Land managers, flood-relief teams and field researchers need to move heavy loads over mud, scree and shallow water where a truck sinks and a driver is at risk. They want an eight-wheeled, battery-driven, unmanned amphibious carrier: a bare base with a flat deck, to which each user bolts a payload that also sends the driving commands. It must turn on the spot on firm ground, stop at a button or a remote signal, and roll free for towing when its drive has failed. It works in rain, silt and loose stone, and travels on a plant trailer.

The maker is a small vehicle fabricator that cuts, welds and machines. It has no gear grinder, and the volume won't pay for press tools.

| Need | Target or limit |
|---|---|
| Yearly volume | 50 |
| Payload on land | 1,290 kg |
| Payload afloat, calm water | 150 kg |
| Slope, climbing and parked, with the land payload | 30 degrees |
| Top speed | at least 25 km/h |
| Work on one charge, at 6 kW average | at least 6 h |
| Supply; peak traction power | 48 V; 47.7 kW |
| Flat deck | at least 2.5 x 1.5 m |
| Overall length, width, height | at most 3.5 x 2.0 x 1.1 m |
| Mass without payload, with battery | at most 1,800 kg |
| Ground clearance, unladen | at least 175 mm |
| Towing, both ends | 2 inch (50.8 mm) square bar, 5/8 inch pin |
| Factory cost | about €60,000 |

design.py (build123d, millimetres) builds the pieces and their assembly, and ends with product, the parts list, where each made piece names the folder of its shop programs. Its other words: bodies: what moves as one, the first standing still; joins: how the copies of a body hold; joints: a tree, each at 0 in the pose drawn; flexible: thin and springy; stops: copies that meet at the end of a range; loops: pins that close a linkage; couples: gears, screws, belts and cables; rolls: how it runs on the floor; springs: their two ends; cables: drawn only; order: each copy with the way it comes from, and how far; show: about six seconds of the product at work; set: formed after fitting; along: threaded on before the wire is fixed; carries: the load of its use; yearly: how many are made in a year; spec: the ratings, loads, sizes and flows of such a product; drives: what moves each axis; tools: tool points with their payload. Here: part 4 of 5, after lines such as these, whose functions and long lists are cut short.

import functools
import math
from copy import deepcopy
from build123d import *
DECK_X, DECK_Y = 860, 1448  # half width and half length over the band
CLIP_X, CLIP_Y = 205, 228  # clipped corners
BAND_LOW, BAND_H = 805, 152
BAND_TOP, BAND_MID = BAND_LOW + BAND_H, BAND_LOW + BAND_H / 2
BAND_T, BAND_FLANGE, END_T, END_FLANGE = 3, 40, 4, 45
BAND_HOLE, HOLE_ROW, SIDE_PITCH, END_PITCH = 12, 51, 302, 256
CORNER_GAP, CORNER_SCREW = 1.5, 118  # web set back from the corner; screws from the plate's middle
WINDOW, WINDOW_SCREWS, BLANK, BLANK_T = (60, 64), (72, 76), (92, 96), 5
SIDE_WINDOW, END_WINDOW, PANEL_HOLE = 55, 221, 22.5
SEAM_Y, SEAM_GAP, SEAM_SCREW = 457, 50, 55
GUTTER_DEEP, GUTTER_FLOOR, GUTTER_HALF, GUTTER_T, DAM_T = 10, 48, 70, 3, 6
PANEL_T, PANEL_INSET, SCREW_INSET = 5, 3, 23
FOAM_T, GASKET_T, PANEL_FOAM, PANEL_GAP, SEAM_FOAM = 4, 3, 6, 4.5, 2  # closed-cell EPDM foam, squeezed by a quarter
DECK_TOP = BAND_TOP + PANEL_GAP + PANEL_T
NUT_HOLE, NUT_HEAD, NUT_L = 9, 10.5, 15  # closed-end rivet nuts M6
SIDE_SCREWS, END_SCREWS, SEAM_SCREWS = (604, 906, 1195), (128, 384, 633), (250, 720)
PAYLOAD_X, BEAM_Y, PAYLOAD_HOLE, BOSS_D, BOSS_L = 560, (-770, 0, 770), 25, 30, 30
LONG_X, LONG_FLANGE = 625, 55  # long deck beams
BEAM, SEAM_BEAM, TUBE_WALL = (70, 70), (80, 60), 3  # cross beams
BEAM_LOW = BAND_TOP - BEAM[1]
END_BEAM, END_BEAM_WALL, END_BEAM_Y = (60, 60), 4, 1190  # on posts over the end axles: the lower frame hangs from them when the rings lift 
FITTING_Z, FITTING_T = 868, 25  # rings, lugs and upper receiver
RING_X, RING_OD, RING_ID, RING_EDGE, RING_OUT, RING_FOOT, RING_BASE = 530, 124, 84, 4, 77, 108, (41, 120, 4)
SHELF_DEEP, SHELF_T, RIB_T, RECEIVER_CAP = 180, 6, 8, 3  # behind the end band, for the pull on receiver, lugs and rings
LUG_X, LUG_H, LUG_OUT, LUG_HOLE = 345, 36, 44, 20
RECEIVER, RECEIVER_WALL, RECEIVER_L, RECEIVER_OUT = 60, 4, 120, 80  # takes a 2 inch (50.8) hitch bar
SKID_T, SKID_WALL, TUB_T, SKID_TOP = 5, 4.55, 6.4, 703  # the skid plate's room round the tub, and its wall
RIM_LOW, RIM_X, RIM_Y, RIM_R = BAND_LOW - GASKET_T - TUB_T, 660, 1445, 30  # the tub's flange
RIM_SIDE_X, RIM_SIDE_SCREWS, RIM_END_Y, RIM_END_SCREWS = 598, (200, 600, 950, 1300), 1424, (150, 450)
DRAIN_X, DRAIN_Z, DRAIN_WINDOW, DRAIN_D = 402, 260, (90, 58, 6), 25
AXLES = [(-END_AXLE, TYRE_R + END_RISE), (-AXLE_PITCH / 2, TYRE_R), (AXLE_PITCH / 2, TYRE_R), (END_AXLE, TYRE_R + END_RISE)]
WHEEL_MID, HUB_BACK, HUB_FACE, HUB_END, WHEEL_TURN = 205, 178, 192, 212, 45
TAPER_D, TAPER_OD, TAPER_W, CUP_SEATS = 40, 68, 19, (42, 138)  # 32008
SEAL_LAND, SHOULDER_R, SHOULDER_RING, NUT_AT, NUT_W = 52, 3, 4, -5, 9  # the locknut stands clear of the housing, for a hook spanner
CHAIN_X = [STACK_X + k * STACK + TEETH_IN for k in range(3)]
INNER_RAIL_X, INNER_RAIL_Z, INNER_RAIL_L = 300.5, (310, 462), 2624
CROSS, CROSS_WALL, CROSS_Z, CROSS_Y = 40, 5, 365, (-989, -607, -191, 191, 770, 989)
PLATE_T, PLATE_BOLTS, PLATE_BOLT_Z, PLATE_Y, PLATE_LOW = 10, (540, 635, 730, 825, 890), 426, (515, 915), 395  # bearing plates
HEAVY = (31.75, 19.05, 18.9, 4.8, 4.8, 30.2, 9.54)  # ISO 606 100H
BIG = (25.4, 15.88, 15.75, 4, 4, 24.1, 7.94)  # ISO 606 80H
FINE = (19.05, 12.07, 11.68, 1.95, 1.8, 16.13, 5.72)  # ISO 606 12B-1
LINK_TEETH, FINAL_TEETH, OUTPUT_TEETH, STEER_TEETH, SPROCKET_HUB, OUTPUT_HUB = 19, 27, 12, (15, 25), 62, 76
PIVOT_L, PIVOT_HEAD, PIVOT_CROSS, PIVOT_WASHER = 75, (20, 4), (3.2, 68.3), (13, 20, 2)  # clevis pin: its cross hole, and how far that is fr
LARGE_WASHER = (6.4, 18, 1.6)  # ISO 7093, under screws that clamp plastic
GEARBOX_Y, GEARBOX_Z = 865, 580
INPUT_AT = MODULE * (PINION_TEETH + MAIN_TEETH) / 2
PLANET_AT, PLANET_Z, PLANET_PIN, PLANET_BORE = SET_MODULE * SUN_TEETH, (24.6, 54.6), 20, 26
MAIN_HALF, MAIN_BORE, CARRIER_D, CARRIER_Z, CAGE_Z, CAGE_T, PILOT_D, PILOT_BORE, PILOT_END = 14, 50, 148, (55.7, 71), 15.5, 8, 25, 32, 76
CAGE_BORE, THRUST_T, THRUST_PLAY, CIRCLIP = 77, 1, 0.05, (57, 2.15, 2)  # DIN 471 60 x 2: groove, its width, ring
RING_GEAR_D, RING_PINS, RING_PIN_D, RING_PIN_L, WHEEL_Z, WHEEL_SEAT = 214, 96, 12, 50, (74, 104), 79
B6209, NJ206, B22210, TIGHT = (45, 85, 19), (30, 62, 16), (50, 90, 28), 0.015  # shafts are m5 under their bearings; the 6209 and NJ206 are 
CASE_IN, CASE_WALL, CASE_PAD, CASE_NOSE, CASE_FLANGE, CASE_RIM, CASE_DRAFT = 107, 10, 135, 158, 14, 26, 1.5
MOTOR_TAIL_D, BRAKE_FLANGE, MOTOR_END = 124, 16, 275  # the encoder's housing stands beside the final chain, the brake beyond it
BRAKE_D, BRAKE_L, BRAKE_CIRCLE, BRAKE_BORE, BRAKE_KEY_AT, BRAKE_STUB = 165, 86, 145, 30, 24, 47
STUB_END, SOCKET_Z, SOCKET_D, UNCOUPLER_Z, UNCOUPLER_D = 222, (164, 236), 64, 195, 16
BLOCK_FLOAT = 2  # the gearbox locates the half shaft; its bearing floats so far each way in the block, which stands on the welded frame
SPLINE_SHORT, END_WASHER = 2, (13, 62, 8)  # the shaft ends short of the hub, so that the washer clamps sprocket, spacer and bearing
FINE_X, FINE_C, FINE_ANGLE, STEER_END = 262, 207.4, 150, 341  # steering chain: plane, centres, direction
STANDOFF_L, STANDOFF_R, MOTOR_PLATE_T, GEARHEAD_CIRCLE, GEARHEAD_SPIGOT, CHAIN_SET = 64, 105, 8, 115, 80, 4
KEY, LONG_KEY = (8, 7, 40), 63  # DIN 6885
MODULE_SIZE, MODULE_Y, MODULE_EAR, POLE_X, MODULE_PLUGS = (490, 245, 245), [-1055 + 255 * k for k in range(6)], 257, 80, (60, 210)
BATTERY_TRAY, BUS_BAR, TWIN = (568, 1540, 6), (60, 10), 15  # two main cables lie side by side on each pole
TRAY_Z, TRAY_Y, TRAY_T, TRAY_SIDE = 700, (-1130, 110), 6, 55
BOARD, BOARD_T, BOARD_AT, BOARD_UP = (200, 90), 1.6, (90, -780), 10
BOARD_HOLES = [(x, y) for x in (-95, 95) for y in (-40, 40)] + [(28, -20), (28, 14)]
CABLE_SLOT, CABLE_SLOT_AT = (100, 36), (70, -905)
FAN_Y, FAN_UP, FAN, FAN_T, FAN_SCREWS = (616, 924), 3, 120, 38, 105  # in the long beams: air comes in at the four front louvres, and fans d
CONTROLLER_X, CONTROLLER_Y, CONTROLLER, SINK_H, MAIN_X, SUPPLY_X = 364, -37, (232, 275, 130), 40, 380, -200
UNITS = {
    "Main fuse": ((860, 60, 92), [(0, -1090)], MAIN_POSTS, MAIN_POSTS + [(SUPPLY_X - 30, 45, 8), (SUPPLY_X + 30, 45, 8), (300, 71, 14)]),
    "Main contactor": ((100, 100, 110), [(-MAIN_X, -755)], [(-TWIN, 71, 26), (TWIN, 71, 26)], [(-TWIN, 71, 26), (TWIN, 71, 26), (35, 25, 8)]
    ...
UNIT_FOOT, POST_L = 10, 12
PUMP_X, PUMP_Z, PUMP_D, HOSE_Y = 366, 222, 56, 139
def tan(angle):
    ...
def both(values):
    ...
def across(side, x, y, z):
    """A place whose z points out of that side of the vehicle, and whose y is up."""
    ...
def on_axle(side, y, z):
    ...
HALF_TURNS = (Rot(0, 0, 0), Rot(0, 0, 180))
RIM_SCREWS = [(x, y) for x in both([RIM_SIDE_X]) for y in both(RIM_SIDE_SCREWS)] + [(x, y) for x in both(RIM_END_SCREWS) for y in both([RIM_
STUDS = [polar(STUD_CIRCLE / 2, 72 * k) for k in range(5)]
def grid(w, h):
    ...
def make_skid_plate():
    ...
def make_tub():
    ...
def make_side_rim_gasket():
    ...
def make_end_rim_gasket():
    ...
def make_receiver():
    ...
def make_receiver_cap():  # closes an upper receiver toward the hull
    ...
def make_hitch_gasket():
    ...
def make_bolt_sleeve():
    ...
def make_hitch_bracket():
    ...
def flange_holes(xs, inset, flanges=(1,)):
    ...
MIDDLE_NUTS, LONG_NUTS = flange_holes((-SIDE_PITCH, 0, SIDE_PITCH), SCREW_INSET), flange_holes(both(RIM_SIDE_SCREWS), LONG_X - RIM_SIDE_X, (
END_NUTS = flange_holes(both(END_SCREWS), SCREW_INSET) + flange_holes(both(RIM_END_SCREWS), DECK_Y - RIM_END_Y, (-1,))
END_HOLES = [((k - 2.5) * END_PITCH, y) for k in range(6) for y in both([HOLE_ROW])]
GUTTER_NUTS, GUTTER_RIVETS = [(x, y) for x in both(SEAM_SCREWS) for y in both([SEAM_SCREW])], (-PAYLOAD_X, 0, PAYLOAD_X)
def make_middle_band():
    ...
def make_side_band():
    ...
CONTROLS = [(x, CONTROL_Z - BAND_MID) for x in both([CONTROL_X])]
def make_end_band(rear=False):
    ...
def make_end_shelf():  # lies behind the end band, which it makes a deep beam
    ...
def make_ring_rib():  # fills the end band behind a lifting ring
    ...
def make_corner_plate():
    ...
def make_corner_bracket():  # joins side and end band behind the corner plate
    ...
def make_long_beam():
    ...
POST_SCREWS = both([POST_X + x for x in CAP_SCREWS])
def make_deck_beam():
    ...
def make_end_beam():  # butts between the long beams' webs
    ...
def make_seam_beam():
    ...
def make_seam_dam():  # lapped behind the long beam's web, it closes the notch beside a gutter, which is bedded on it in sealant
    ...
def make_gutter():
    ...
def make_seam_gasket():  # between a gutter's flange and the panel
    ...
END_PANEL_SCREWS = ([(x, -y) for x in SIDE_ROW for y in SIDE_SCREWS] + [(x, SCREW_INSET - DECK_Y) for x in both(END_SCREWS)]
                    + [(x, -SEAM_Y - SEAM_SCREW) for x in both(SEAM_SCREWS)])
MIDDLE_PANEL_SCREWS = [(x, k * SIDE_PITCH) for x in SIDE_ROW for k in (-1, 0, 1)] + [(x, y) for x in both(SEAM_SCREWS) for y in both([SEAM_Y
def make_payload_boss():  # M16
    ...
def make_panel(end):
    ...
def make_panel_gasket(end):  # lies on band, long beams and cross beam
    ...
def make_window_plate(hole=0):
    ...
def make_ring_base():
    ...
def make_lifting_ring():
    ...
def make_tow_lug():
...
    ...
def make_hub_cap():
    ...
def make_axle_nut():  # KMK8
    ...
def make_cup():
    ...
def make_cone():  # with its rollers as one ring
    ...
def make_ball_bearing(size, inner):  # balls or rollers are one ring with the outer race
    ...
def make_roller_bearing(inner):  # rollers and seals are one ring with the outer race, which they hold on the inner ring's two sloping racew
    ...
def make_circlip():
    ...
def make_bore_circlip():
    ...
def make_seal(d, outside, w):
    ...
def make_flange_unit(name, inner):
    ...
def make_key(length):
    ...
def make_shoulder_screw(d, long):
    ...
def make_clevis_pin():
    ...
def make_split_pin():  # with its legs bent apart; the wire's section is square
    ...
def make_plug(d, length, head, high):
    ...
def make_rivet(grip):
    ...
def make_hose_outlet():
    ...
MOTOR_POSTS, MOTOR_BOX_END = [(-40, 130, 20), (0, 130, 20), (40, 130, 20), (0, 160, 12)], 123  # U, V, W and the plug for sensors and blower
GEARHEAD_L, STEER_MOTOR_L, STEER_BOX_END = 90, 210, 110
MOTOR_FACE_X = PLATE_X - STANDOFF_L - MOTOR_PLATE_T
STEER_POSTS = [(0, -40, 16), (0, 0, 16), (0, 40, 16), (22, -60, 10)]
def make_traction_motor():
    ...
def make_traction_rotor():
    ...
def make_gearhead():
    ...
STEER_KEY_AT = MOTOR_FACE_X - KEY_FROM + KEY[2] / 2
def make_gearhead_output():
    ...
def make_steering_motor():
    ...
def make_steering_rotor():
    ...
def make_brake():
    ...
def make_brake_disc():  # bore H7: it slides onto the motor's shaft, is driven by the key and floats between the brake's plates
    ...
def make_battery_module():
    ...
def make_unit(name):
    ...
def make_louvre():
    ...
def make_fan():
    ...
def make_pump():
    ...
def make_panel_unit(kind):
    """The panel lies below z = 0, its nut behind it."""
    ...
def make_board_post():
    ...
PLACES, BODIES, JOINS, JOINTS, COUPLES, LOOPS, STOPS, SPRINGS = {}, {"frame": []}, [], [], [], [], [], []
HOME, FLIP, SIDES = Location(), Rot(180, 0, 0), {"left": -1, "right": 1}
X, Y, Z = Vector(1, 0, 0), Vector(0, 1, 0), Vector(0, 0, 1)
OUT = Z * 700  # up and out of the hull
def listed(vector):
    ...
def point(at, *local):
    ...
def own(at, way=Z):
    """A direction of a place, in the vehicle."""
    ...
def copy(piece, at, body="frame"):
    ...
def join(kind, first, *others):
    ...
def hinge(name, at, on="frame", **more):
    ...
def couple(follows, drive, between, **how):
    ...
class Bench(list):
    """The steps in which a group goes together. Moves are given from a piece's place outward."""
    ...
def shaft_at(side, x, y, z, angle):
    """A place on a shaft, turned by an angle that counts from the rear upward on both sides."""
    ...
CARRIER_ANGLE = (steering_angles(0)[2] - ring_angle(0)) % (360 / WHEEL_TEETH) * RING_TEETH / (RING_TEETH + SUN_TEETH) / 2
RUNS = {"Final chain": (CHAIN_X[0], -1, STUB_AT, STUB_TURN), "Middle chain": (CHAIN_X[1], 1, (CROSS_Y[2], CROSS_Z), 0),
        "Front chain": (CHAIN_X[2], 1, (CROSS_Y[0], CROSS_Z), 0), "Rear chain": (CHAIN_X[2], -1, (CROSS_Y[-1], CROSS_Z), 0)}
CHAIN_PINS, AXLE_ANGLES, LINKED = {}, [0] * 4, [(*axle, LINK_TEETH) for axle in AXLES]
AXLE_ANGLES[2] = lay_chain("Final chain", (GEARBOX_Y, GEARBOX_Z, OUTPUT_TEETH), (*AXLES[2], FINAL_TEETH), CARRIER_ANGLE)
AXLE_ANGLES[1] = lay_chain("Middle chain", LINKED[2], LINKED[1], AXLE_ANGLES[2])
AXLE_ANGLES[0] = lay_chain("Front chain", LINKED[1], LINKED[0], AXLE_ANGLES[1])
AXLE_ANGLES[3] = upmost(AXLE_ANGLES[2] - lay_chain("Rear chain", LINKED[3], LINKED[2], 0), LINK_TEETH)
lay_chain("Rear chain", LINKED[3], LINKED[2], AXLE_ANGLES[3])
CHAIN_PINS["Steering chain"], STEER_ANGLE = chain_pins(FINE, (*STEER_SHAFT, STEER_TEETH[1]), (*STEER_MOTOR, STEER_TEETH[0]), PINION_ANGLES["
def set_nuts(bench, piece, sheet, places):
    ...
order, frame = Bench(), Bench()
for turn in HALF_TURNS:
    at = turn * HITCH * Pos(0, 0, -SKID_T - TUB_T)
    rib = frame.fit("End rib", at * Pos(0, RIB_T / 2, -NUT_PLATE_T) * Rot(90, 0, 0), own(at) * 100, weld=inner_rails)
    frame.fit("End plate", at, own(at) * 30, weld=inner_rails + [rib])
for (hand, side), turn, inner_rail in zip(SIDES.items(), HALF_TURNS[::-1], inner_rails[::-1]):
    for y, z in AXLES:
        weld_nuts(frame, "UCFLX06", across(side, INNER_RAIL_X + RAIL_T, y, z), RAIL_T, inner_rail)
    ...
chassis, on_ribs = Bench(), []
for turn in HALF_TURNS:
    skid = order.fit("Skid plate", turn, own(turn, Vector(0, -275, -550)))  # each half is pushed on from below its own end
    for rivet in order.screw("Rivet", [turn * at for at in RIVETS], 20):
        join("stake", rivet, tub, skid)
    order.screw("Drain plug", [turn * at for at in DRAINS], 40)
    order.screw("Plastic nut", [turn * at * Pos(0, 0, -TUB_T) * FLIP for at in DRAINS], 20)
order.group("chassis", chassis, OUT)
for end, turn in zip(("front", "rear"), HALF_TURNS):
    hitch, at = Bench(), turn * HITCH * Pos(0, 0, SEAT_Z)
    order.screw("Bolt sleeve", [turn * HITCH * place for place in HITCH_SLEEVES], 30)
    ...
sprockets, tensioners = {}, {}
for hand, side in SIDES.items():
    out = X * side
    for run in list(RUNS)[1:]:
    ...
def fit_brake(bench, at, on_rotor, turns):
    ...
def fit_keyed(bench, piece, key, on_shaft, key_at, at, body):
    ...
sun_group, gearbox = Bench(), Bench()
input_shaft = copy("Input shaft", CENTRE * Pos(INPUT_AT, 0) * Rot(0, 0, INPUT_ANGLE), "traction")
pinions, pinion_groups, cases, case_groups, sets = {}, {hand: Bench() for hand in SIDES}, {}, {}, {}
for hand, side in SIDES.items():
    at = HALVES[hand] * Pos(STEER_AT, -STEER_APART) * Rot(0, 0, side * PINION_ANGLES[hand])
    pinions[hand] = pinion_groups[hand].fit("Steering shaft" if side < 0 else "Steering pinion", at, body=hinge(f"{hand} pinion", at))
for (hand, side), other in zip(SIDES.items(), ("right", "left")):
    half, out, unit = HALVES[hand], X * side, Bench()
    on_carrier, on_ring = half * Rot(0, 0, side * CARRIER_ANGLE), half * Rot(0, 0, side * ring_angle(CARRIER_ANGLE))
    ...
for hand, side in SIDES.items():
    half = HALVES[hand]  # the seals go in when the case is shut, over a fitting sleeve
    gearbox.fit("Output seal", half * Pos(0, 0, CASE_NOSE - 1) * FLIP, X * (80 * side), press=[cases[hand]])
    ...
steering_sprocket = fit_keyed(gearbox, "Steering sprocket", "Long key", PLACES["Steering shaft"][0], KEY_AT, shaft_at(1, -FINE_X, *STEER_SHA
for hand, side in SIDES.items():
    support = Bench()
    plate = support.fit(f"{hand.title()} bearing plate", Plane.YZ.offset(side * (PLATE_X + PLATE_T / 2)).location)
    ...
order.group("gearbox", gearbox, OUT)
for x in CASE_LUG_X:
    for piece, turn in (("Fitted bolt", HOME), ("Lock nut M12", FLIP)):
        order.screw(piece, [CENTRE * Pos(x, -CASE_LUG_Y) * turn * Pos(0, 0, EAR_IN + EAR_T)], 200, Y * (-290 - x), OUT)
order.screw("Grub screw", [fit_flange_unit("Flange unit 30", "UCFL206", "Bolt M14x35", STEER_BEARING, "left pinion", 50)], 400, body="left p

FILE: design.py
for hand, side in SIDES.items():
    out, unit = X * side, Bench()
    at, on_plate = shaft_at(side, 0, GEARBOX_Y, GEARBOX_Z, CARRIER_ANGLE), shaft_at(side, INNER_RAIL_X, GEARBOX_Y, GEARBOX_Z, 0)
    name = hinge(f"{hand} half shaft", at)
    half_shaft, in_block = unit.fit("Half shaft", at, body=name), on_plate * Pos(0, 0, BLOCK_FLOAT)
    join("press", half_shaft, unit.put([copy("Roller bearing outer", in_block), copy("Roller bearing inner", in_block, name)], out * 110)[1])
    unit.fit("Bearing block", on_plate, out * 110)
    order.group(name, unit, out * 139, OUT)
    for x, y in BLOCK_HOLES[::side]:  # the lower ones first
        order.screw("Bolt M14x40", [on_plate * Pos(x, y, -PLATE_T) * FLIP], 42, Y * math.copysign(13, x), OUT)
    pin_at = at * Pos(0, side * SOCKET_D / 2, UNCOUPLER_Z) * Rot(-90 * side, 0, 0)  # with this bolt drawn, the side rolls free
    order.screw("Uncoupler bolt", [pin_at], 400, body=name)
    order.screw("Lock nut M12", [pin_at * Pos(0, 0, -SOCKET_D) * FLIP], 30, Y * -290, OUT, body=name)
    LOOPS.append({"between": [f"{hand} carrier", name], "at": point(pin_at, 0, 0, -16), "axis": listed(own(pin_at))})
    order.fit("Output spacer", at, out * 75, OUT, body=name)
    output = order.fit("Output sprocket", at * Pos(0, 0, CHAIN_X[0]), out * 60, OUT, body=name)
    order.screw("End washer", [at * Pos(0, 0, OUTPUT_END)], 10, body=name)
    order.screw("Bolt M12x30", [at * Pos(0, 0, OUTPUT_END + END_WASHER[2])], 35, body=name)
    for run, k, drive, place, driver in (("Final chain", 2, name, 0, output), ("Middle chain", 1, f"{hand} wheel 3", 1, sprockets[hand, 2, 1]),
                                         ("Front chain", 0, f"{hand} wheel 2", 2, sprockets[hand, 1, 2]), ("Rear chain", 3, f"{hand} wheel 3", 2, sprockets[hand, 2, 2])):
        chain = order.fit(run, across(1, side * RUNS[run][0], 0, 0), "threaded")
        couple(f"{hand} wheel {k + 1}", drive, [sprockets[hand, k, place], driver], belt=chain)
        STOPS.append({"joint": tensioners[hand, run][0], "at": 0, "between": [tensioners[hand, run][1], chain]})

# Steering motor
GEARMOTOR, gearmotor = across(1, -MOTOR_FACE_X, *STEER_MOTOR), Bench()
on_output = GEARMOTOR * Rot(0, 0, STEER_ANGLE)
_, gearhead_output, _, steering_rotor = gearmotor.put([copy("Gearhead", GEARMOTOR), copy("Gearhead output", on_output, hinge("steering", GEARMOTOR)),
                                                       copy("Steering motor", GEARMOTOR), copy("Steering rotor", GEARMOTOR, hinge("steering rotor", GEARMOTOR))])
at = GEARMOTOR * Pos(0, 0, GEARHEAD_L + STEER_MOTOR_L)
fit_brake(gearmotor, at, at, "steering rotor")
gearmotor.fit("Motor plate", GEARMOTOR, X * -60)
gearmotor.screw("Screw M8x20", [GEARMOTOR * Pos(x, y, -MOTOR_PLATE_T) * FLIP for x, y in GEARHEAD_BOLTS], 50)
motor_sprocket = fit_keyed(gearmotor, "Motor sprocket", "Key", on_output, STEER_KEY_AT, shaft_at(1, -FINE_X, *STEER_MOTOR, STEER_ANGLE), "steering")
for x, y in STANDOFFS:
    order.fit("Standoff", GEARMOTOR * Pos(x, y, -MOTOR_PLATE_T - STANDOFF_L), X * 70)
order.group("steering motor", gearmotor, X * 60, OUT)
for p in STANDOFFS:
    order.screw("Bolt M12x100", [GEARMOTOR * Pos(p)], 110, Y * -120, OUT)
    order.screw("Lock nut M12", [GEARMOTOR * Pos(*p, -MOTOR_PLATE_T - STANDOFF_L - PLATE_T) * FLIP], 20, OUT)
couple("steering rotor", "steering", [steering_rotor, gearhead_output], ratio=4, unit=True)
couple("left pinion", "steering", [steering_sprocket, motor_sprocket], belt=order.fit("Steering chain", across(1, -FINE_X, 0, 0), "threaded"))

# Pumps, battery and electrics
for x in both([PUMP_X]):
    order.fit("Bilge pump", Pos(x, HOSE_Y, PUMP_Z), OUT)
    order.screw("Screw M5x16", [Pos(x + u, CROSS_Y[3] - CROSS / 2 - 8, CROSS_Z) * Rot(90, 0, 0) for u in both([12])], 20)
order.screw("Battery module", [Pos(0, y, MODULE_Z) for y in MODULE_Y], 500)
order.screw("Screw M6x12", [Pos(x, y, MODULE_Z + 6) for y in MODULE_Y for x in both([MODULE_EAR])], 500)
order.screw("Bus bar", [Pos(x, 0, POLE_TOP) for x in both([POLE_X])], 250)
order.screw("Screw M8x20", [Pos(x, y, POLE_TOP + BUS_BAR[1]) for y in MODULE_Y for x in both([POLE_X])], 250)
order.fit("Electrics tray", HOME, Z * 115, Y * -1600)

order.screw("Screw M5x16", [across(-side, TRAY_T - TRAY_X, y, z) for side in SIDES.values() for y, z in TRAY_SCREWS], 80, OUT)
for name, (_, places, *_) in UNITS.items():
    for x, y in places:
        order.fit(name, Pos(x, y, TRAY_TOP), *[X * math.copysign(45, -x)] * (abs(x) > 300), Z * 250)
order.screw("Screw M6x16", [Pos(x, y, TRAY_TOP + UNIT_FOOT) for x, y in UNIT_SCREWS], 300)
ON_BOARD = Pos(*BOARD_AT, TRAY_TOP)
order.screw("Board post", [ON_BOARD * Pos(p) for p in BOARD_HOLES], 200)
order.screw("Control board", [ON_BOARD * Pos(0, 0, BOARD_UP)], 200)
order.screw("Screw M3x6", [ON_BOARD * Pos(x, y, BOARD_UP + BOARD_T) for x, y in BOARD_HOLES], 200)
order.screw("Board cover", [ON_BOARD], 200)
order.screw("Screw M4x8", [ON_BOARD * Pos(x, y, 3) for x, y in COVER_SCREWS], 200)

# The deck frame is the second weldment.
deck, END = Bench(), Plane.XZ.offset(DECK_Y).location * Pos(0, BAND_MID)
beams = [deck.fit("Long beam", across(1, LONG_X, 0, BAND_MID))]
cross_beams = [deck.fit("Deck beam", Pos(0, y, BEAM_LOW + BEAM[1] / 2), Z * 80, weld=beams) for y in BEAM_Y]
seam_beams = [deck.fit("Seam beam", Pos(0, y, BEAM_LOW + SEAM_BEAM[1] / 2), Z * 80, weld=beams) for y in both([SEAM_Y])]
beams.append(deck.fit("Long beam", across(-1, LONG_X, 0, BAND_MID), Z * -80, weld=cross_beams + seam_beams))
for beam, side in zip(beams, (1, -1)):
    for y, seam_beam in zip(both([SEAM_Y]), seam_beams):
        for way in (-1, 1):
            deck.fit("Seam dam", across(way, way * side * (LONG_X - BAND_T - DAM_T / 2), y, BEAM_LOW + SEAM_BEAM[1]), X * (-side * LONG_FLANGE), Z * 40, weld=[beam, seam_beam])
for y, beam in zip(BEAM_Y, cross_beams):
    join("weld", beam, *deck.screw("Payload boss", [Pos(x, y, BAND_TOP) for x in both([PAYLOAD_X])], 40))
windows, corners_at, side_bands = [], [], {}
rivet_nuts = [("Rivet nut", beam, [at * hole for hole in LONG_NUTS]) for beam, at in zip(beams, PLACES["Long beam"])]
for side in SIDES.values():
    at = across(side, DECK_X, 0, BAND_MID)
    middle = deck.fit("Middle band", at, X * (60 * side), weld=seam_beams)
    windows.append((at * Pos(SIDE_WINDOW, 0), BAND_T))
    rivet_nuts.append(("Rivet nut", middle, [at * hole for hole in MIDDLE_NUTS]))
    for way, turn in zip((side, -side), HALF_TURNS):
        side_bands[side, way] = deck.fit("Side band", at * turn, X * (60 * side), weld=[middle])
        rivet_nuts.append(("Rivet nut", side_bands[side, way], [at * turn * hole for hole in flange_holes(SIDE_SCREWS, SCREW_INSET, [side * way])]))
for name, way, turn in zip(("front", "rear"), (-1, 1), HALF_TURNS):
    at, out = turn * END * Pos(0, FITTING_Z - BAND_MID), Y * way
    deck.fit("End beam", Pos(0, way * END_BEAM_Y, BEAM_LOW + END_BEAM[1] / 2), out * 300, weld=beams)
    shelf = deck.fit("End shelf", turn * Pos(0, END_T - DECK_Y, FITTING_Z - SHELF_T / 2), out * 200, weld=beams)
    brackets, ribs = [], [deck.fit("Ring rib", turn * END * Pos(x - RIB_T / 2, 0, -END_T) * Rot(0, 90, 0), out * 60, weld=[shelf]) for x in both([RING_X])]
    for side in SIDES.values():
        corners_at.append(Plane((side * (DECK_X - CLIP_X / 2), way * (DECK_Y - CLIP_Y / 2), BAND_MID), (-side * CLIP_X, way * CLIP_Y, 0), (side * CLIP_Y, way * CLIP_X, 0)).location)
        brackets.append(deck.fit("Corner bracket", corners_at[-1], out * 60, weld=[side_bands[side, way]]))
        for nut in deck.screw("Weld nut M6", [corners_at[-1] * Pos(x, y, -2 * BAND_T) * FLIP for x, y in grid(2 * CORNER_SCREW, 2 * HOLE_ROW)], 10):
            join("weld", brackets[-1], nut)
    end, receiver = Bench(), Bench()
    end_band = end.fit("Rear band" if way > 0 else "End band", turn * END)
    for nut in end.screw("Cap nut", [turn * END * Pos(x, y, -END_T) * FLIP for x, y in END_HOLES if abs(x) < LONG_X], 50):  # they close the holes that lead into the hull
        join("weld", end_band, nut)
    deck.group(f"{name} band", end, out * 60)
    join("weld", end_band, shelf, *beams, *brackets, *ribs)
    rivet_nuts.append(("End rivet nut", end_band, [turn * END * hole for hole in END_NUTS]))
    inner_end = at * Pos(0, 0, RECEIVER_OUT - RECEIVER_L)
    tube = receiver.fit("Receiver", inner_end)
    receiver.fit("Receiver cap", inner_end, out * -20, weld=[tube])
    deck.group(f"{name} receiver", receiver, out * 60)
    join("weld", tube, end_band, shelf)
    upright = Rot(0, -90, 0) * Pos(0, 0, -FITTING_T / 2)
    for side in SIDES.values():
        base = deck.fit("Ring base", at * Pos(side * RING_X, 0), out * 30, weld=[end_band])
        deck.fit("Lifting ring", at * Pos(side * RING_X, 0, RING_OUT) * upright, out * 30, weld=[base])
        deck.fit("Tow lug", at * Pos(side * LUG_X, 0, LUG_OUT) * upright, out * 30, weld=[end_band])
        windows.append((turn * END * Pos(side * END_WINDOW, 0), END_T))
deck_group = Bench()
deck_group.group("deck frame", deck)
for piece, sheet, places in rivet_nuts:
    set_nuts(deck_group, piece, sheet, places)
for at in corners_at:
    deck_group.screw("Corner plate", [at], 60)
    deck_group.screw("Corner screw", [at * Pos(p) for p in grid(2 * CORNER_SCREW, 2 * HOLE_ROW)], 20)
for (at, t), unit in zip(windows, [None] * 4 + ["Payload socket", "Stop button"]):
    deck_group.screw("Socket plate" if unit else "Window plate", [at * Pos(0, 0, -t - BLANK_T)], -50)
    deck_group.screw("Window screw", [at * Pos(p) for p in grid(*WINDOW_SCREWS)], 20)
    if unit:
        deck_group.screw(unit, [at * Pos(0, 0, -t)], 60)
        deck_group.screw("Panel nut", [at * Pos(0, 0, -t - BLANK_T) * FLIP], 50)
for side in SIDES.values():
    at = across(side, LONG_X, HOSE_Y, BAND_MID - 20)
    deck_group.screw("Hose outlet", [at], 45)
    deck_group.screw("Plastic nut", [at * Pos(0, 0, -BAND_T) * FLIP], 60)
KEY_SWITCH, CHARGE_SOCKET = [HALF_TURNS[1] * END * Pos(p) for p in CONTROLS[::-1]]
for piece, at in (("Key switch", KEY_SWITCH), ("Charge socket", CHARGE_SOCKET)):
    deck_group.screw(piece, [at], 60)
    deck_group.screw("Panel nut", [at * Pos(0, 0, -END_T) * FLIP], 50)
AIRWAYS = {(side, y): across(side, LONG_X, y, BAND_MID + FAN_UP) for side in SIDES.values() for y in both(FAN_Y)}
deck_group.screw("Louvre", AIRWAYS.values(), 40)
deck_group.screw("Fan", [at * Pos(0, 0, -BAND_T) * FLIP for (_, y), at in AIRWAYS.items() if y > 0], 60, Z * -200)
for piece, way, under in (("Screw M4x50", 1, FAN_T), ("Screw M4x10", -1, 0)):
    deck_group.screw(piece, [at * Pos(u, v, -BAND_T - under) * FLIP for (_, y), at in AIRWAYS.items() if y * way > 0 for u, v in grid(FAN_SCREWS, FAN_SCREWS)], 70)
order.screw("Side rim gasket", [Pos(x, 0, BAND_LOW - GASKET_T) for x in both([RIM_SIDE_X])], 100)
order.screw("End rim gasket", [Pos(0, y, BAND_LOW - GASKET_T) for y in both([RIM_END_Y])], 100)
order.group("deck", deck_group, Z * 200)
order.screw("Screw M10x16", [Pos(x, y, BEAM_LOW + wall) for ys, wall in ((BEAM_Y, TUBE_WALL), (both([END_BEAM_Y]), END_BEAM_WALL)) for y in ys for x in POST_SCREWS], 100)
order.screw("Large washer", [Pos(x, y, RIM_LOW) * FLIP for x, y in RIM_SCREWS], 20)
order.screw("Deck screw", [Pos(x, y, RIM_LOW - LARGE_WASHER[2]) * FLIP for x, y in RIM_SCREWS], 25)

# Wheels
tyres = {}
for hand, side in SIDES.items():
    for k, (y, z) in enumerate(AXLES):
        name, out, wheel = f"{hand} wheel {k + 1}", X * side, Bench()
        hub_at = on_axle(side, y, z) * Rot(0, 0, WHEEL_TURN)
        at = hub_at * Pos(0, 0, WHEEL_MID)
        rims = [wheel.fit("Outer rim", at, body=name)]
        rims.append(wheel.fit("Inner rim", at * FLIP, out * -30, body=name, weld=rims))
        wheel.fit("Wheel disc", hub_at * Pos(0, 0, HUB_FACE), out * -110, body=name, weld=rims[1:])
        wheel.fit("Valve", at * VALVE, own(at * VALVE) * -40, body=name, snap=rims[:1])
        tyres[name] = wheel.fit("Tyre", at, out * 250, body=name, press=rims)
        order.group(name, wheel, out * 200)
        order.screw("Wheel nut", [hub_at * Pos(u, v, WHEEL_FACE) for u, v in STUDS], 150, body=name)
        order.fit("Hub cap", hub_at * Pos(0, 0, WHEEL_FACE), out * 150, body=name, snap=[f"Hub-{len(tyres)}"])

# Deck panels
GUTTER_Z = BAND_TOP - GUTTER_DEEP
for y, beam in zip(both([SEAM_Y]), seam_beams):
    gutter = order.fit("Gutter", Pos(0, y, GUTTER_Z), Z * 30)
    for rivet in order.screw("Gutter rivet", [Pos(x, y, GUTTER_Z + GUTTER_T) for x in GUTTER_RIVETS], 30):
        join("stake", rivet, gutter, beam)
    set_nuts(order, "Rivet nut", gutter, [Pos(u, y + v, BAND_TOP + GUTTER_T) for u, v in GUTTER_NUTS])
    order.screw("Seam gasket", [Pos(0, y + v, BAND_TOP + GUTTER_T) for v in both([SEAM_SCREW])], 30)
for name, turns, screws in (("End panel", HALF_TURNS, END_PANEL_SCREWS), ("Middle panel", HALF_TURNS[:1], MIDDLE_PANEL_SCREWS)):
    order.screw(f"{name} gasket", [turn * Pos(0, 0, BAND_TOP) for turn in turns], 30)
    order.screw(name, [turn * Pos(0, 0, DECK_TOP - PANEL_T) for turn in turns], 30)
    for piece, in_gutter in (("Deck screw", False), ("Seam screw", True)):
        order.screw(piece, [turn * Pos(x, y, DECK_TOP) for turn in turns for x, y in screws if (abs(x) in SEAM_SCREWS) == in_gutter], 30)


# ---------------------------------------------------------------- cables
# Their lugs, plugs, ties and edge guards, and the clips of the hoses, aren't drawn
def cable(d, colour, *corners):
    """A run through these corners, each bent at three diameters or more."""
    points, through = [Vector(p) for p in corners], []
    ways = [(q - p).normalized() for p, q in zip(points, points[1:])]
    for p, a, b in zip(points[1:], ways, ways[1:]):
        reach = 3.15 * d * tan(a.get_angle(b) / 2)
        if reach > 0.5:
            through += [(p - a * max(reach, 2 * d), a), (p + b * max(reach, 2 * d), b)]
    through = [(points[0], ways[0])] + through + [(points[-1], ways[-1])]
    return {"d": d, "finish": f"{colour} rubber", "through": [["frame", listed(p), listed(way)] for p, way in through]}


def posts(name, way, which=0):
    """The ends of a unit's posts on its front (-1) or rear (1)."""
    (_, depth, _), places, front, rear = UNITS[name]
    return [Vector(places[which][0] + x, places[which][1] + way * (depth / 2 + POST_L), TRAY_TOP + z) for x, z, _ in (front if way < 0 else rear)]


def terminal(name):
    x, way, _ = TERMINALS[name]
    return Vector(BOARD_AT[0] + x, BOARD_AT[1] + way * (BOARD[1] / 2 - 1), TRAY_TOP + BOARD_UP + BOARD_T + 2.6)


def at_y(p, y, z=None):
    return Vector(p.X, y, p.Z if z is None else z)


def harness():
    runs, bus, under = [], BUS_BAR[1] / 2 + POLE_TOP, TRAY_Z - 22
    fused, feed, block = posts("Main fuse", 1), posts("Distribution block", -1), posts("Distribution block", 1)
    for end, colour in zip(posts("Main fuse", -1), ("orange", "orange", "black", "black")):
        side, outer = math.copysign(1, end.X), abs(end.X) > MAIN_X
        x, y = side * (POLE_X + (-TWIN if outer else TWIN)), BAR_Y[0] - 95 - 2 * TWIN * outer
        runs.append(cable(26, colour, (x, BAR_Y[0], bus), (x, y, bus), at_y(end, y), end))
    for k in range(2):
        runs += [cable(26, "orange", fused[k], posts("Main contactor", -1)[k]), cable(26, "orange", posts("Main contactor", 1)[k], feed[k]), cable(26, "black", fused[2 + k], feed[2 + k])]
    fronts = [posts("Traction controller", -1), posts("Steering controller", -1), posts("Traction controller", -1, 1)]
    for k, colour in enumerate(("orange", "black")):
        runs += [cable(20, colour, block[2 * n + k], front[k]) for n, front in enumerate(fronts)]
        runs += [cable(8, colour, fused[4 + k], posts("DC converter", -1)[k]), cable(8, colour, posts("DC converter", 1)[k], posts("Auxiliary battery", -1)[k])]
        start, end, y = posts("Auxiliary battery", -1)[2 + k], terminal("supply") + X * (2.5 - 5 * k), -880 + 10 * k
        runs.append(cable(4, colour, start, at_y(start, y), at_y(end, y, start.Z), at_y(end, y), end))
    for which, (hand, side) in enumerate(SIDES.items()):
        motor, rear = across(side, CASE_PAD, GEARBOX_Y + INPUT_AT, GEARBOX_Z), posts("Traction controller", 1, which)
        ends = [Vector(point(motor, side * x, y, MOTOR_BOX_END + POST_L)) for x, y, _ in MOTOR_POSTS]
        runs += [cable(20, "orange", p, at_y(p, 200), at_y(p + X * (25 * side), 380, q.Z), at_y(p + X * (25 * side), q.Y, q.Z), q) for p, q in zip(rear[:3][::side], ends)]
        (sensor, coil), plug = rear[3:][::side], Vector(point(motor, 0, 50, MOTOR_END + BRAKE_L + POST_L))
        lane = Vector(side * 335, 250, sensor.Z)
        runs.append(cable(10, "grey", sensor, at_y(sensor, 150), lane, at_y(lane, 600), at_y(lane, 850, ends[3].Z), at_y(lane, ends[3].Y, ends[3].Z), ends[3]))
        beside = plug + X * (26 * side)
        runs.append(cable(8, "grey", coil, at_y(coil, 860), at_y(beside, plug.Y, 740), beside, plug))
        spout, outlet = Vector(side * PUMP_X, HOSE_Y, PUMP_Z + 125), Vector(side * (LONG_X - 36), HOSE_Y, BAND_MID - 20)
        runs.append(cable(24, "grey", spout, spout + Z * 190, (side * 490, HOSE_Y, 680), (side * 490, HOSE_Y, outlet.Z), outlet))
        start, top, y = terminal(f"{hand} pump"), Vector(side * PUMP_X, HOSE_Y - 16, PUMP_Z + 105), CABLE_SLOT_AT[1] + 8
        runs.append(cable(5, "black", start, at_y(start, y), at_y(start, y, under), at_y(top, y, under), at_y(top, top.Y, under), top))
        for start, y in zip(block[6 + 2 * which:], FAN_Y[::-1]):
            end = Vector(point(AIRWAYS[side, y], -side * FAN / 2, -25, -BAND_T - FAN_T / 2))
            lane = Vector(side * (400 + 10 * FAN_Y.index(y)), 0, 846 + 8 * FAN_Y.index(y))
            runs.append(cable(5, "black", start, at_y(start, -350), at_y(start, -280, lane.Z), at_y(lane, -100), at_y(lane, end.Y - 40), at_y(end, end.Y - 40), end))
    rear = posts("Steering controller", 1)
    for p, (y, z, d), colour in zip(rear, STEER_POSTS, ["orange"] * 3 + ["grey"]):
        q = Vector(point(GEARMOTOR, -STEER_BOX_END - POST_L, y, MOTOR_FACE_X + z))
        runs.append(cable(d, colour, p, at_y(p, 160), at_y(q, 340), q))
    plug = Vector(point(GEARMOTOR, 0, 50, GEARHEAD_L + STEER_MOTOR_L + BRAKE_L + POST_L))
    runs.append(cable(8, "grey", rear[4], at_y(rear[4], 150), at_y(plug + X * 45, 290), plug + X * 45, plug))
    start, end = terminal("drive bus"), fronts[0][2]
    runs.append(cable(6, "purple", start, at_y(start, -600), at_y(end, -540, 850), at_y(end, -240, 850), at_y(end, -240), end))
    runs += [cable(6, "purple", a[3], at_y(a[3], -240), at_y(b[2], -240), b[2]) for a, b in zip(fronts, fronts[1:])]
    plugs = [Vector(-MODULE_SIZE[0] / 2 - POST_L, y + v, MODULE_Z + MODULE_PLUGS[1]) for y in MODULE_Y for v in both(MODULE_PLUGS[:1])]
    start, beside = terminal("battery bus"), plugs[0] - X * 28
    runs.append(cable(6, "purple", start, at_y(start, CABLE_SLOT_AT[1] - 8), at_y(start, CABLE_SLOT_AT[1] - 8, under), at_y(beside, beside.Y, under), beside, plugs[0]))
    runs += [cable(6, "purple", a, a - X * 28, b - X * 28, b) for a, b in zip(plugs[1::2], plugs[2::2])]
    start, end = terminal("contactor"), posts("Main contactor", 1)[2]
    runs.append(cable(5, "black", start, at_y(start, -660), at_y(end, -660), end))
    start, end = terminal("relay"), posts("Safety relay", 1)[0]
    runs.append(cable(7, "yellow", start, at_y(start, -845), at_y(end, -890), end))
    socket, dip, rise = Vector(point(CHARGE_SOCKET, 0, 0, -45)), END_BEAM_Y + 25, END_BEAM_Y + 105  # these pass under the end beam and over the shelf
    runs.append(cable(14, "orange", fused[6], at_y(fused[6], -900), at_y(fused[6], -650, 872), at_y(fused[6], 900, 872), at_y(socket - X * 10, dip, 872), at_y(socket + X * 3, rise), socket + X * 3))
    for name, colour, x, end in (("key", "black", -170, Vector(point(KEY_SWITCH, 0, 0, -45))), ("stop", "yellow", -150, Vector(-END_WINDOW, DECK_Y - END_T - 45, BAND_MID)),
                                 ("payload bus", "purple", 150, Vector(END_WINDOW, DECK_Y - END_T - 45, BAND_MID)), ("pilot", "black", 170, socket - X * 7.5)):
        start, z = terminal(name), 878
        runs.append(cable(6, colour, start, at_y(start, -680), at_y(start, -680, z), at_y(start, -600, z), (x, -300, z), (x, 900, z), at_y(end - X * math.copysign(25, x), dip, z), at_y(end, rise + 20), end))
    return runs


def copies(name, piece):
    return [at * piece for at in PLACES[name]]


S355, DC01, C45, CRMO, CASE, BEARING = "structural steel S355", "steel DC01", "steel C45", "alloy steel 42CrMo4", "case-hardening steel 16MnCr5", "bearing steel 100Cr6"
SS, AL, A356, CU = "stainless steel 304", "aluminium 5052-H32", "aluminium A356", "copper"
HDPE, UHMW, POM, PA12, FR4, EPDM, NBR, FOAM = "HDPE", "UHMW-PE", "acetal (POM)", "PA12", "FR4", "rubber EPDM", "rubber NBR", "foam"
GREEN, DARK, GREY, BLACK, GLOSS = "#7a9468 paint", "#34353b paint", "grey paint", "#141416 paint", "#0a0a0c gloss paint"
BLACK_PE, PALE, RUBBER, PCB = "#2a2b30 plastic", "#e4e0d0 plastic", "black rubber", "green plastic"
STEEL, STAINLESS, BLACKED, ZINC, YELLOW, BARE, TIN = "steel", "stainless steel", "blackened steel", "zinc steel", "brass", "aluminium", "tin"
SCREWS = {"Bolt M10x30": ("ISO4017", 10, 30), "Bolt M12x30": ("ISO4017", 12, 30), "Bolt M12x100": ("ISO4017", 12, 100),
          "Bolt M14x30": ("ISO4017", 14, 30), "Bolt M14x35": ("ISO4017", 14, 35), "Bolt M14x40": ("ISO4017", 14, 40), "Grub screw": ("ISO4026", 6, 5), "Shoe bolt": ("ISO4017", 8, 80),
          "Screw M3x6": ("ISO4762", 3, 6), "Screw M4x8": ("ISO4762", 4, 8), "Screw M4x10": ("ISO4762", 4, 10), "Screw M4x50": ("ISO4762", 4, 50),
          "Screw M5x16": ("ISO4762", 5, 16), "Screw M6x12": ("ISO4762", 6, 12), "Screw M6x16": ("ISO4762", 6, 16), "Screw M6x20": ("ISO4762", 6, 20), "Screw M8x20": ("ISO4762", 8, 20),
          "Screw M8x30": ("ISO4762", 8, 30), "Screw M8x100": ("ISO4762", 8, 100), "Screw M10x16": ("ISO4762", 10, 16), "Set screw": ("ISO4026", 8, 12),
          "Deck screw": ("ISO7380", 6, 20), "Seam screw": ("ISO7380", 6, 16), "Corner screw": ("ISO7380", 6, 12), "Window screw": ("ISO7380", 5, 10)}
SCREW_FINISH = {"Deck screw": BLACKED, "Seam screw": BLACKED, "Corner screw": YELLOW, "Window screw": YELLOW}
TRACTION_MOTOR = "traction motor 48 V, 24 kW and 75 N m for an hour, 143 N m peak, 4800 rpm, keyed bore 30, oil-tight flange, with blower, encoder and thermistor"
GEARMOTOR_NAME = "planetary gear motor 48 V, 10 kW, 4:1, 150 N m, 340 N m peak, 1100 rpm, with encoder and thermistor"
BRAKE_NAME = "spring-applied twin-disc brake 160 N m, for emergency stops of 60 kJ, 48 V, 60 W, keyed bore 30, 165 x 86"  # two hold 6.9 kN m at the wheels; the full payload on 30 degrees asks for 5.4
CONTROLLER_NAME = "AC motor controller 48 V, 650 A, CAN, with brake output, on a finned base with fans"
ROLLER_BEARING, AXLE_BEARING = "sealed spherical roller bearing BS2-2210, 50 x 90 x 28", "medium-duty two-bolt flanged ball bearing UCFLX06, shaft 30, bolts 130 apart"
PAYLOAD = 1290  # kg, on land only


def made(folder, material, finish, **more):
    return {"folder": folder, "material": material, "finish": finish, **more}


def bought(name, finish, grams, material="steel", threads=()):
    return {"bought": name, "finish": finish, "material": material, "grams": grams, **({"threads": list(threads)} if threads else {})}


def thread(d, pitch, start, end, at=(0, 0), male=False):
    return {"male": male, "d": d, "pitch": pitch, "from": [*at, start], "to": [*at, end]}


def shoulder_screw(d, long):
    size, tip, *_ = SHOULDER[d]
    return bought(f"fitted shoulder bolt {d} x {long}, M{size}, class 12.9", BLACKED, round(d * d * (long + 28) / 162), threads=[thread(size, size / 8 + 0.25, -long, -long - tip, male=True)])


def sealing_bolt(d, length, kind="hexagon bolt"):
    return bought(f"sealing {kind} M{d}x{length}, class 10.9, with an O-ring under its head", ZINC, round(d * d * (length + 22) / 162), threads=[thread(d, d / 8 + 0.25, 0, -length, male=True)])


def rivet_nut(grip):
    return {**bought(f"closed-end knurled rivet nut M6, small head, grip {grip}", ZINC, 5, threads=[thread(6, 1, 0.5, 2 - NUT_L)]), "set": True}


def grub_thread(unit):
    d, *_, high, ring = FLANGE_UNITS[unit]
    return {"male": False, "d": 6, "pitch": 1, "from": [0, ring / 2, high - 5], "to": [0, d / 2, high - 5]}


def chain(name, size, grams_a_link):
    links = len(CHAIN_PINS[name])
    return bought(f"roller chain {size}, {links} pitches ({name.lower()})", STEEL, links * grams_a_link)


if __name__ == "__main__":
    assembly = Compound(children=[
        *copies("Tub", make_tub()),  # Tub
        *copies("Skid plate", make_skid_plate()),  # Skid plate
        *copies("Side rim gasket", make_side_rim_gasket()),  # Side rim gasket
        *copies("End rim gasket", make_end_rim_gasket()),  # End rim gasket
        *copies("Receiver", make_receiver()),  # Receiver
        *copies("Receiver cap", make_receiver_cap()),  # Receiver cap
        *copies("Hitch bracket", make_hitch_bracket()),  # Hitch bracket
        *copies("Hitch gasket", make_hitch_gasket()),  # Hitch gasket
        *copies("Bolt sleeve", make_bolt_sleeve()),  # Bolt sleeve
        *copies("Middle band", make_middle_band()),  # Middle band
        *copies("Side band", make_side_band()),  # Side band
        *copies("End band", make_end_band()),  # End band
        *copies("Rear band", make_end_band(True)),  # Rear band
        *copies("End shelf", make_end_shelf()),  # End shelf
        *copies("Ring rib", make_ring_rib()),  # Ring rib
        *copies("Corner plate", make_corner_plate()),  # Corner plate
        *copies("Corner bracket", make_corner_bracket()),  # Corner bracket
        *copies("Long beam", make_long_beam()),  # Long beam
        *copies("Deck beam", make_deck_beam()),  # Deck beam
        *copies("Seam beam", make_seam_beam()),  # Seam beam
        *copies("Seam dam", make_seam_dam()),  # Seam dam
        *copies("Payload boss", make_payload_boss()),  # Payload boss
        *copies("Gutter", make_gutter()),  # Gutter
        *copies("Seam gasket", make_seam_gasket()),  # Seam gasket
        *copies("End panel", make_panel(True)),  # End panel
        *copies("Middle panel", make_panel(False)),  # Middle panel

        *copies("End panel gasket", make_panel_gasket(True)),  # End panel gasket
        *copies("Middle panel gasket", make_panel_gasket(False)),  # Middle panel gasket
        *copies("Window plate", make_window_plate()),  # Window plate
        *copies("Socket plate", make_window_plate(PANEL_HOLE)),  # Socket plate
        *copies("Ring base", make_ring_base()),  # Ring base
        *copies("Lifting ring", make_lifting_ring()),  # Lifting ring
        *copies("Tow lug", make_tow_lug()),  # Tow lug
        *copies("Outer rail", make_outer_rail()),  # Outer rail
        *copies("Inner rail", make_inner_rail()),  # Inner rail
        *copies("Cross tube", make_cross_tube()),  # Cross tube
        *copies("Pump tube", make_cross_tube(True)),  # Pump tube
        *copies("Slider tube", make_cross_tube(sliders=True)),  # Slider tube
        *copies("Floor rib", make_floor_rib()),  # Floor rib
        *copies("Rail liner", make_rail_liner()),  # Rail liner
        *copies("End liner", make_rail_liner(True)),  # End liner
        *copies("Chain guard", make_chain_guard()),  # Chain guard
        *copies("Nut plate", make_nut_plate()),  # Nut plate
        *copies("End plate", make_end_plate()),  # End plate
        *copies("End rib", make_end_rib()),  # End rib
        *copies("Post", make_post()),  # Post
        *copies("Post cap", make_post_cap()),  # Post cap
        *copies("Gearbox ear", make_gearbox_ear()),  # Gearbox ear
        *copies("Battery tray", make_battery_tray()),  # Battery tray
        *copies("Outer rim", make_rim(True)),  # Outer rim
        *copies("Inner rim", make_rim(False)),  # Inner rim
        *copies("Wheel disc", make_wheel_disc()),  # Wheel disc
        *copies("Hub", make_hub()),  # Hub
        *copies("Axle", make_axle()),  # Axle
        *copies("Axle housing", make_axle_housing()),  # Axle housing
        *copies("Housing gasket", make_housing_gasket()),  # Housing gasket
        *copies("Seal sleeve", make_seal_sleeve()),  # Seal sleeve
        *copies("Shoulder ring", make_shoulder_ring()),  # Shoulder ring
        *copies("Axle sprocket", make_sprocket(LINK_TEETH)),  # Axle sprocket
        *copies("Twin sprocket", make_sprocket(LINK_TEETH, True)),  # Twin sprocket
        *copies("Final sprocket", make_sprocket(FINAL_TEETH)),  # Final sprocket
        *copies("Output sprocket", make_sprocket(OUTPUT_TEETH)),  # Output sprocket
        *copies("Motor sprocket", make_fine_sprocket(STEER_TEETH[0])),  # Motor sprocket
        *copies("Steering sprocket", make_fine_sprocket(STEER_TEETH[1])),  # Steering sprocket
        *copies("Tensioner arm", make_tensioner_arm()),  # Tensioner arm
        *copies("Tensioner shoe", make_tensioner_shoe()),  # Tensioner shoe
        *copies("Tensioner cheek", make_tensioner_cheek()),  # Tensioner cheek
        *copies("Tensioner stub", make_tensioner_stub()),  # Tensioner stub
        *copies("Chain slider", make_chain_slider()),  # Chain slider
        *copies("Gearbox case", make_gearbox_case()),  # Gearbox case
        *copies("Input shaft", make_input_shaft()),  # Input shaft
        *copies("Sun shaft", make_sun_shaft()),  # Sun shaft
        *copies("Main gear", make_main_gear()),  # Main gear
        *copies("Planet", make_planet()),  # Planet
        *copies("Ring gear", make_ring_gear()),  # Ring gear
        *copies("Steering gear", make_steering_wheel()),  # Steering gear
        *copies("Steering pinion", make_steering_pinion()),  # Steering pinion
        *copies("Steering shaft", make_steering_pinion(True)),  # Steering shaft
        *copies("Carrier", make_carrier()),  # Carrier
        *copies("Carrier plate", make_carrier_plate()),  # Carrier plate
        *copies("Bearing spacer", make_bearing_spacer()),  # Bearing spacer
        *copies("Half shaft", make_half_shaft()),  # Half shaft
        *copies("Bearing block", make_bearing_block()),  # Bearing block
        *copies("Output spacer", make_output_spacer()),  # Output spacer
        *copies("End washer", make_end_washer()),  # End washer
        *copies("Left bearing plate", make_bearing_plate(-1)),  # Left bearing plate
        *copies("Right bearing plate", make_bearing_plate(1)),  # Right bearing plate
        *copies("Motor plate", make_motor_plate()),  # Motor plate
        *copies("Standoff", make_standoff()),  # Standoff
        *copies("Electrics tray", make_electrics_tray()),  # Electrics tray
        *copies("Bus bar", make_bus_bar()),  # Bus bar
        *copies("Control board", make_control_board()),  # Control board
        *copies("Board cover", make_board_cover()),  # Board cover
        *copies("End beam", make_end_beam()),  # End beam
        *copies("Tyre", make_tyre()),  # Tyre
        *copies("Valve", make_valve()),  # Valve
        *copies("Hub cap", make_hub_cap()),  # Hub cap
        *copies("Wheel stud", make_wheel_stud()),  # Wheel stud
        *copies("Wheel nut", make_wheel_nut()),  # Wheel nut
        *copies("Axle nut", make_axle_nut()),  # Axle nut
        *copies("Taper bearing outer", make_cup()),  # Taper bearing outer
        *copies("Taper bearing inner", make_cone()),  # Taper bearing inner
        *copies("Bearing 6209 outer", make_ball_bearing(B6209, False)),  # Bearing 6209 outer
        *copies("Bearing 6209 inner", make_ball_bearing(B6209, True)),  # Bearing 6209 inner
        *copies("Bearing NJ206 outer", make_ball_bearing(NJ206, False)),  # Bearing NJ206 outer
        *copies("Bearing NJ206 inner", make_ball_bearing(NJ206, True)),  # Bearing NJ206 inner
        *copies("Flange unit 30 outer", make_flange_unit("UCFL206", False)),  # Flange unit 30 outer
        *copies("Flange unit 30 inner", make_flange_unit("UCFL206", True)),  # Flange unit 30 inner
        *copies("Axle bearing outer", make_flange_unit("UCFLX06", False)),  # Axle bearing outer
        *copies("Axle bearing inner", make_flange_unit("UCFLX06", True)),  # Axle bearing inner
        *copies("Roller bearing outer", make_roller_bearing(False)),  # Roller bearing outer
        *copies("Roller bearing inner", make_roller_bearing(True)),  # Roller bearing inner
        *copies("Planet bearing", make_ring(PLANET_PIN + 0.05, PLANET_BORE, PLANET_Z[1] - PLANET_Z[0])),  # Planet bearing
        *copies("Pilot bearing", make_ring(PILOT_D + 0.04, PILOT_BORE, 20)),  # Pilot bearing
        *copies("Planet washer", make_ring(PLANET_PIN + 0.1, 35, THRUST_T)),  # Planet washer
        *copies("Sun washer", make_ring(PILOT_D + 0.1, 42, THRUST_T)),  # Sun washer
        *copies("Circlip", make_circlip()),  # Circlip
        *copies("Bore circlip", make_bore_circlip()),  # Bore circlip
        *copies("Axle seal", make_seal(SEAL_LAND, TAPER_OD, 8)),  # Axle seal
        *copies("Output seal", make_seal(B6209[0], 62, 8)),  # Output seal
        *copies("Steering seal", make_seal(NJ206[0], 47, 7)),  # Steering seal
        *copies("Sealing cap", make_pin(47, 7)),  # Sealing cap
        *copies("Planet pin", make_pin(PLANET_PIN + TIGHT, 55, 1)),  # Planet pin
        *copies("Dowel", make_pin(8, 24, 0.8)),  # Dowel
        *copies("Key", make_key(KEY[2])),  # Key
        *copies("Long key", make_key(LONG_KEY)),  # Long key
        *copies("Housing bolt", make_flange_bolt(12, 50)),  # Housing bolt
        *copies("Hitch bolt", make_screw("ISO4017", 10, 25)),  # Hitch bolt
        *copies("Fitted bolt", make_fitted_bolt()),  # Fitted bolt
        *copies("Shoulder screw", make_shoulder_screw(RING_PIN_D, RING_PIN_L)),  # Shoulder screw
        *copies("Pivot pin", make_clevis_pin()),  # Pivot pin
        *copies("Pivot washer", make_ring(*PIVOT_WASHER)),  # Pivot washer
        *copies("Split pin", make_split_pin()),  # Split pin
        *copies("Uncoupler bolt", make_shoulder_screw(UNCOUPLER_D, 60)),  # Uncoupler bolt
        *copies("Tensioner spring", make_tensioner_spring()),  # Tensioner spring
        *copies("Final chain", make_chain(HEAVY, CHAIN_PINS["Final chain"])),  # Final chain
        *copies("Middle chain", make_chain(BIG, CHAIN_PINS["Middle chain"])),  # Middle chain
        *copies("Front chain", make_chain(BIG, CHAIN_PINS["Front chain"])),  # Front chain
        *copies("Rear chain", make_chain(BIG, CHAIN_PINS["Rear chain"])),  # Rear chain
        *copies("Steering chain", make_chain(FINE, CHAIN_PINS["Steering chain"])),  # Steering chain
        *copies("Traction motor", make_traction_motor()),  # Traction motor
        *copies("Traction rotor", make_traction_rotor()),  # Traction rotor
        *copies("Gearhead", make_gearhead()),  # Gearhead
        *copies("Gearhead output", make_gearhead_output()),  # Gearhead output
        *copies("Steering motor", make_steering_motor()),  # Steering motor
        *copies("Steering rotor", make_steering_rotor()),  # Steering rotor
        *copies("Brake", make_brake()),  # Brake
        *copies("Brake disc", make_brake_disc()),  # Brake disc
        *copies("Battery module", make_battery_module()),  # Battery module
        *copies("Key switch", make_panel_unit("key")),  # Key switch
        *copies("Charge socket", make_panel_unit("socket")),  # Charge socket
        *copies("Louvre", make_louvre()),  # Louvre
        *copies("Main fuse", make_unit("Main fuse")),  # Main fuse
        *copies("Main contactor", make_unit("Main contactor")),  # Main contactor
        *copies("Distribution block", make_unit("Distribution block")),  # Distribution block
        *copies("Traction controller", make_unit("Traction controller")),  # Traction controller
        *copies("Steering controller", make_unit("Steering controller")),  # Steering controller
        *copies("DC converter", make_unit("DC converter")),  # DC converter
        *copies("Auxiliary battery", make_unit("Auxiliary battery")),  # Auxiliary battery
        *copies("Safety relay", make_unit("Safety relay")),  # Safety relay
        *copies("Fan", make_fan()),  # Fan
        *copies("Bilge pump", make_pump()),  # Bilge pump
        *copies("Stop button", make_panel_unit("stop")),  # Stop button
        *copies("Payload socket", make_panel_unit("socket")),  # Payload socket
        *copies("Panel nut", make_nut(22, 27, 5)),  # Panel nut
        *copies("Board post", make_board_post()),  # Board post
        *copies("Drain plug", make_plug(DRAIN_D, 16, 38, 16)),  # Drain plug
        *copies("Hose outlet", make_hose_outlet()),  # Hose outlet
        *copies("Plastic nut", make_nut(DRAIN_D, 32, 6)),  # Plastic nut
        *copies("Oil plug", make_plug(16, 12, 21, 9)),  # Oil plug
        *copies("Breather plug", make_plug(16, 12, 21, 9)),  # Breather plug
        *copies("Gutter rivet", make_rivet(GUTTER_T + TUBE_WALL)),  # Gutter rivet
        *copies("Rivet nut", make_rivet_nut(BAND_T)),  # Rivet nut
        *copies("End rivet nut", make_rivet_nut(END_T)),  # End rivet nut
        *copies("Cap nut", make_cap_nut()),  # Cap nut
        *copies("Weld nut M6", make_nut(6, 11, 5)),  # Weld nut M6
        *copies("Rivet", make_rivet(SKID_T + TUB_T)),  # Rivet
        *copies("Weld nut M14", make_nut(14, 22, 11)),  # Weld nut M14
        *copies("Lock nut M8", make_lock_nut(8)),  # Lock nut M8
        *copies("Lock nut M12", make_lock_nut(12)),  # Lock nut M12
        *copies("Large washer", make_ring(*LARGE_WASHER)),  # Large washer
        *copies("Bolt M10x30", make_screw(*SCREWS["Bolt M10x30"])),  # Bolt M10x30
        *copies("Bolt M12x30", make_screw(*SCREWS["Bolt M12x30"])),  # Bolt M12x30
        *copies("Bolt M12x100", make_screw(*SCREWS["Bolt M12x100"])),  # Bolt M12x100
        *copies("Bolt M14x30", make_screw(*SCREWS["Bolt M14x30"])),  # Bolt M14x30
        *copies("Bolt M14x35", make_screw(*SCREWS["Bolt M14x35"])),  # Bolt M14x35
        *copies("Bolt M14x40", make_screw(*SCREWS["Bolt M14x40"])),  # Bolt M14x40
        *copies("Grub screw", make_screw(*SCREWS["Grub screw"])),  # Grub screw
        *copies("Shoe bolt", make_screw(*SCREWS["Shoe bolt"])),  # Shoe bolt
        *copies("Screw M3x6", make_screw(*SCREWS["Screw M3x6"])),  # Screw M3x6
        *copies("Screw M4x8", make_screw(*SCREWS["Screw M4x8"])),  # Screw M4x8
        *copies("Screw M4x10", make_screw(*SCREWS["Screw M4x10"])),  # Screw M4x10
        *copies("Screw M4x50", make_screw(*SCREWS["Screw M4x50"])),  # Screw M4x50
        *copies("Screw M5x16", make_screw(*SCREWS["Screw M5x16"])),  # Screw M5x16
        *copies("Screw M6x12", make_screw(*SCREWS["Screw M6x12"])),  # Screw M6x12
        *copies("Screw M6x16", make_screw(*SCREWS["Screw M6x16"])),  # Screw M6x16
        *copies("Screw M6x20", make_screw(*SCREWS["Screw M6x20"])),  # Screw M6x20
        *copies("Screw M8x20", make_screw(*SCREWS["Screw M8x20"])),  # Screw M8x20
        *copies("Screw M8x30", make_screw(*SCREWS["Screw M8x30"])),  # Screw M8x30
        *copies("Screw M8x100", make_screw(*SCREWS["Screw M8x100"])),  # Screw M8x100
        *copies("Screw M10x16", make_screw(*SCREWS["Screw M10x16"])),  # Screw M10x16
        *copies("Set screw", make_screw(*SCREWS["Set screw"])),  # Set screw
        *copies("Deck screw", make_screw(*SCREWS["Deck screw"])),  # Deck screw
        *copies("Seam screw", make_screw(*SCREWS["Seam screw"])),  # Seam screw
        *copies("Corner screw", make_screw(*SCREWS["Corner screw"])),  # Corner screw
        *copies("Window screw", make_screw(*SCREWS["Window screw"])),  # Window screw
    ])

product = {
    "name": "Eight-wheeled electric amphibious carrier",
    "yearly": 50,
    "pieces": {
        "Tub": made("tub", HDPE, BLACK_PE),
        "Skid plate": made("skid_plate", HDPE, BLACK_PE),
        "Side rim gasket": made("side_rim_gasket", FOAM, RUBBER),
        "End rim gasket": made("end_rim_gasket", FOAM, RUBBER),
        "Receiver": made("receiver", S355, DARK),
        "Receiver cap": made("receiver_cap", S355, DARK),
        "Hitch bracket": made("hitch_bracket", S355, DARK),
        "Hitch gasket": made("hitch_gasket", EPDM, RUBBER),
        "Bolt sleeve": made("bolt_sleeve", C45, ZINC),
        "Middle band": made("middle_band", S355, DARK),
        "Side band": made("side_band", S355, DARK),
        "End band": made("end_band", S355, DARK),
        "Rear band": made("rear_band", S355, DARK),
        "End shelf": made("end_shelf", S355, DARK),
        "Ring rib": made("ring_rib", S355, DARK),
        "Corner plate": made("corner_plate", S355, DARK),
        "Corner bracket": made("corner_bracket", S355, DARK),
        "Long beam": made("long_beam", S355, DARK),
        "Deck beam": made("deck_beam", S355, DARK),
        "Seam beam": made("seam_beam", S355, DARK),
        "Seam dam": made("seam_dam", S355, DARK),
        "Payload boss": made("payload_boss", S355, DARK),
        "Gutter": made("gutter", AL, GREEN),
        "Seam gasket": made("seam_gasket", FOAM, RUBBER),
        "End panel": made("end_panel", AL, GREEN),
        "Middle panel": made("middle_panel", AL, GREEN),
        "End panel gasket": made("end_panel_gasket", FOAM, RUBBER),
        "Middle panel gasket": made("middle_panel_gasket", FOAM, RUBBER),
        "Window plate": made("window_plate", S355, BLACK),
        "Socket plate": made("socket_plate", S355, BLACK),
        "Ring base": made("ring_base", S355, DARK),
        "Lifting ring": made("lifting_ring", S355, DARK),
        "Tow lug": made("tow_lug", S355, DARK),
        "Outer rail": made("outer_rail", S355, GREY),
        "Inner rail": made("inner_rail", S355, GREY),
        "Cross tube": made("cross_tube", S355, GREY),
        "Pump tube": made("pump_tube", S355, GREY),
        "Slider tube": made("slider_tube", S355, GREY),
        "Floor rib": made("floor_rib", S355, GREY),
        "Rail liner": made("rail_liner", S355, GREY),
        "End liner": made("end_liner", S355, GREY),
        "Chain guard": made("chain_guard", S355, GREY),
        "Nut plate": made("nut_plate", S355, GREY),
        "End plate": made("end_plate", S355, GREY),
        "End rib": made("end_rib", S355, GREY),
        "Post": made("post", S355, GREY),
        "Post cap": made("post_cap", S355, GREY),
        "Gearbox ear": made("gearbox_ear", S355, GREY),
        "Battery tray": made("battery_tray", S355, GREY),
        "Outer rim": made("outer_rim", DC01, GLOSS),
        "Inner rim": made("inner_rim", DC01, GLOSS),
        "Wheel disc": made("wheel_disc", S355, GLOSS),
        "Hub": made("hub", S355, BLACKED),
        "Axle": made("axle", CRMO, BLACKED),
        "Axle housing": made("axle_housing", A356, BARE),
        "Housing gasket": made("housing_gasket", EPDM, RUBBER),
        "Seal sleeve": made("seal_sleeve", SS, STAINLESS),
        "Shoulder ring": made("shoulder_ring", C45, BLACKED),
        "Axle sprocket": made("axle_sprocket", C45, BLACKED),
        "Twin sprocket": made("twin_sprocket", C45, BLACKED),
        "Final sprocket": made("final_sprocket", C45, BLACKED),
        "Output sprocket": made("output_sprocket", C45, BLACKED),
        "Motor sprocket": made("motor_sprocket", C45, BLACKED),
        "Steering sprocket": made("steering_sprocket", C45, BLACKED),
        "Tensioner arm": made("tensioner_arm", S355, ZINC),
        "Tensioner shoe": made("tensioner_shoe", POM, PALE),
        "Tensioner cheek": made("tensioner_cheek", S355, GREY),
        "Tensioner stub": made("tensioner_stub", S355, GREY),
        "Chain slider": made("chain_slider", UHMW, PALE),
        "Gearbox case": made("gearbox_case", A356, BARE),
        "Input shaft": made("input_shaft", CASE, STEEL),
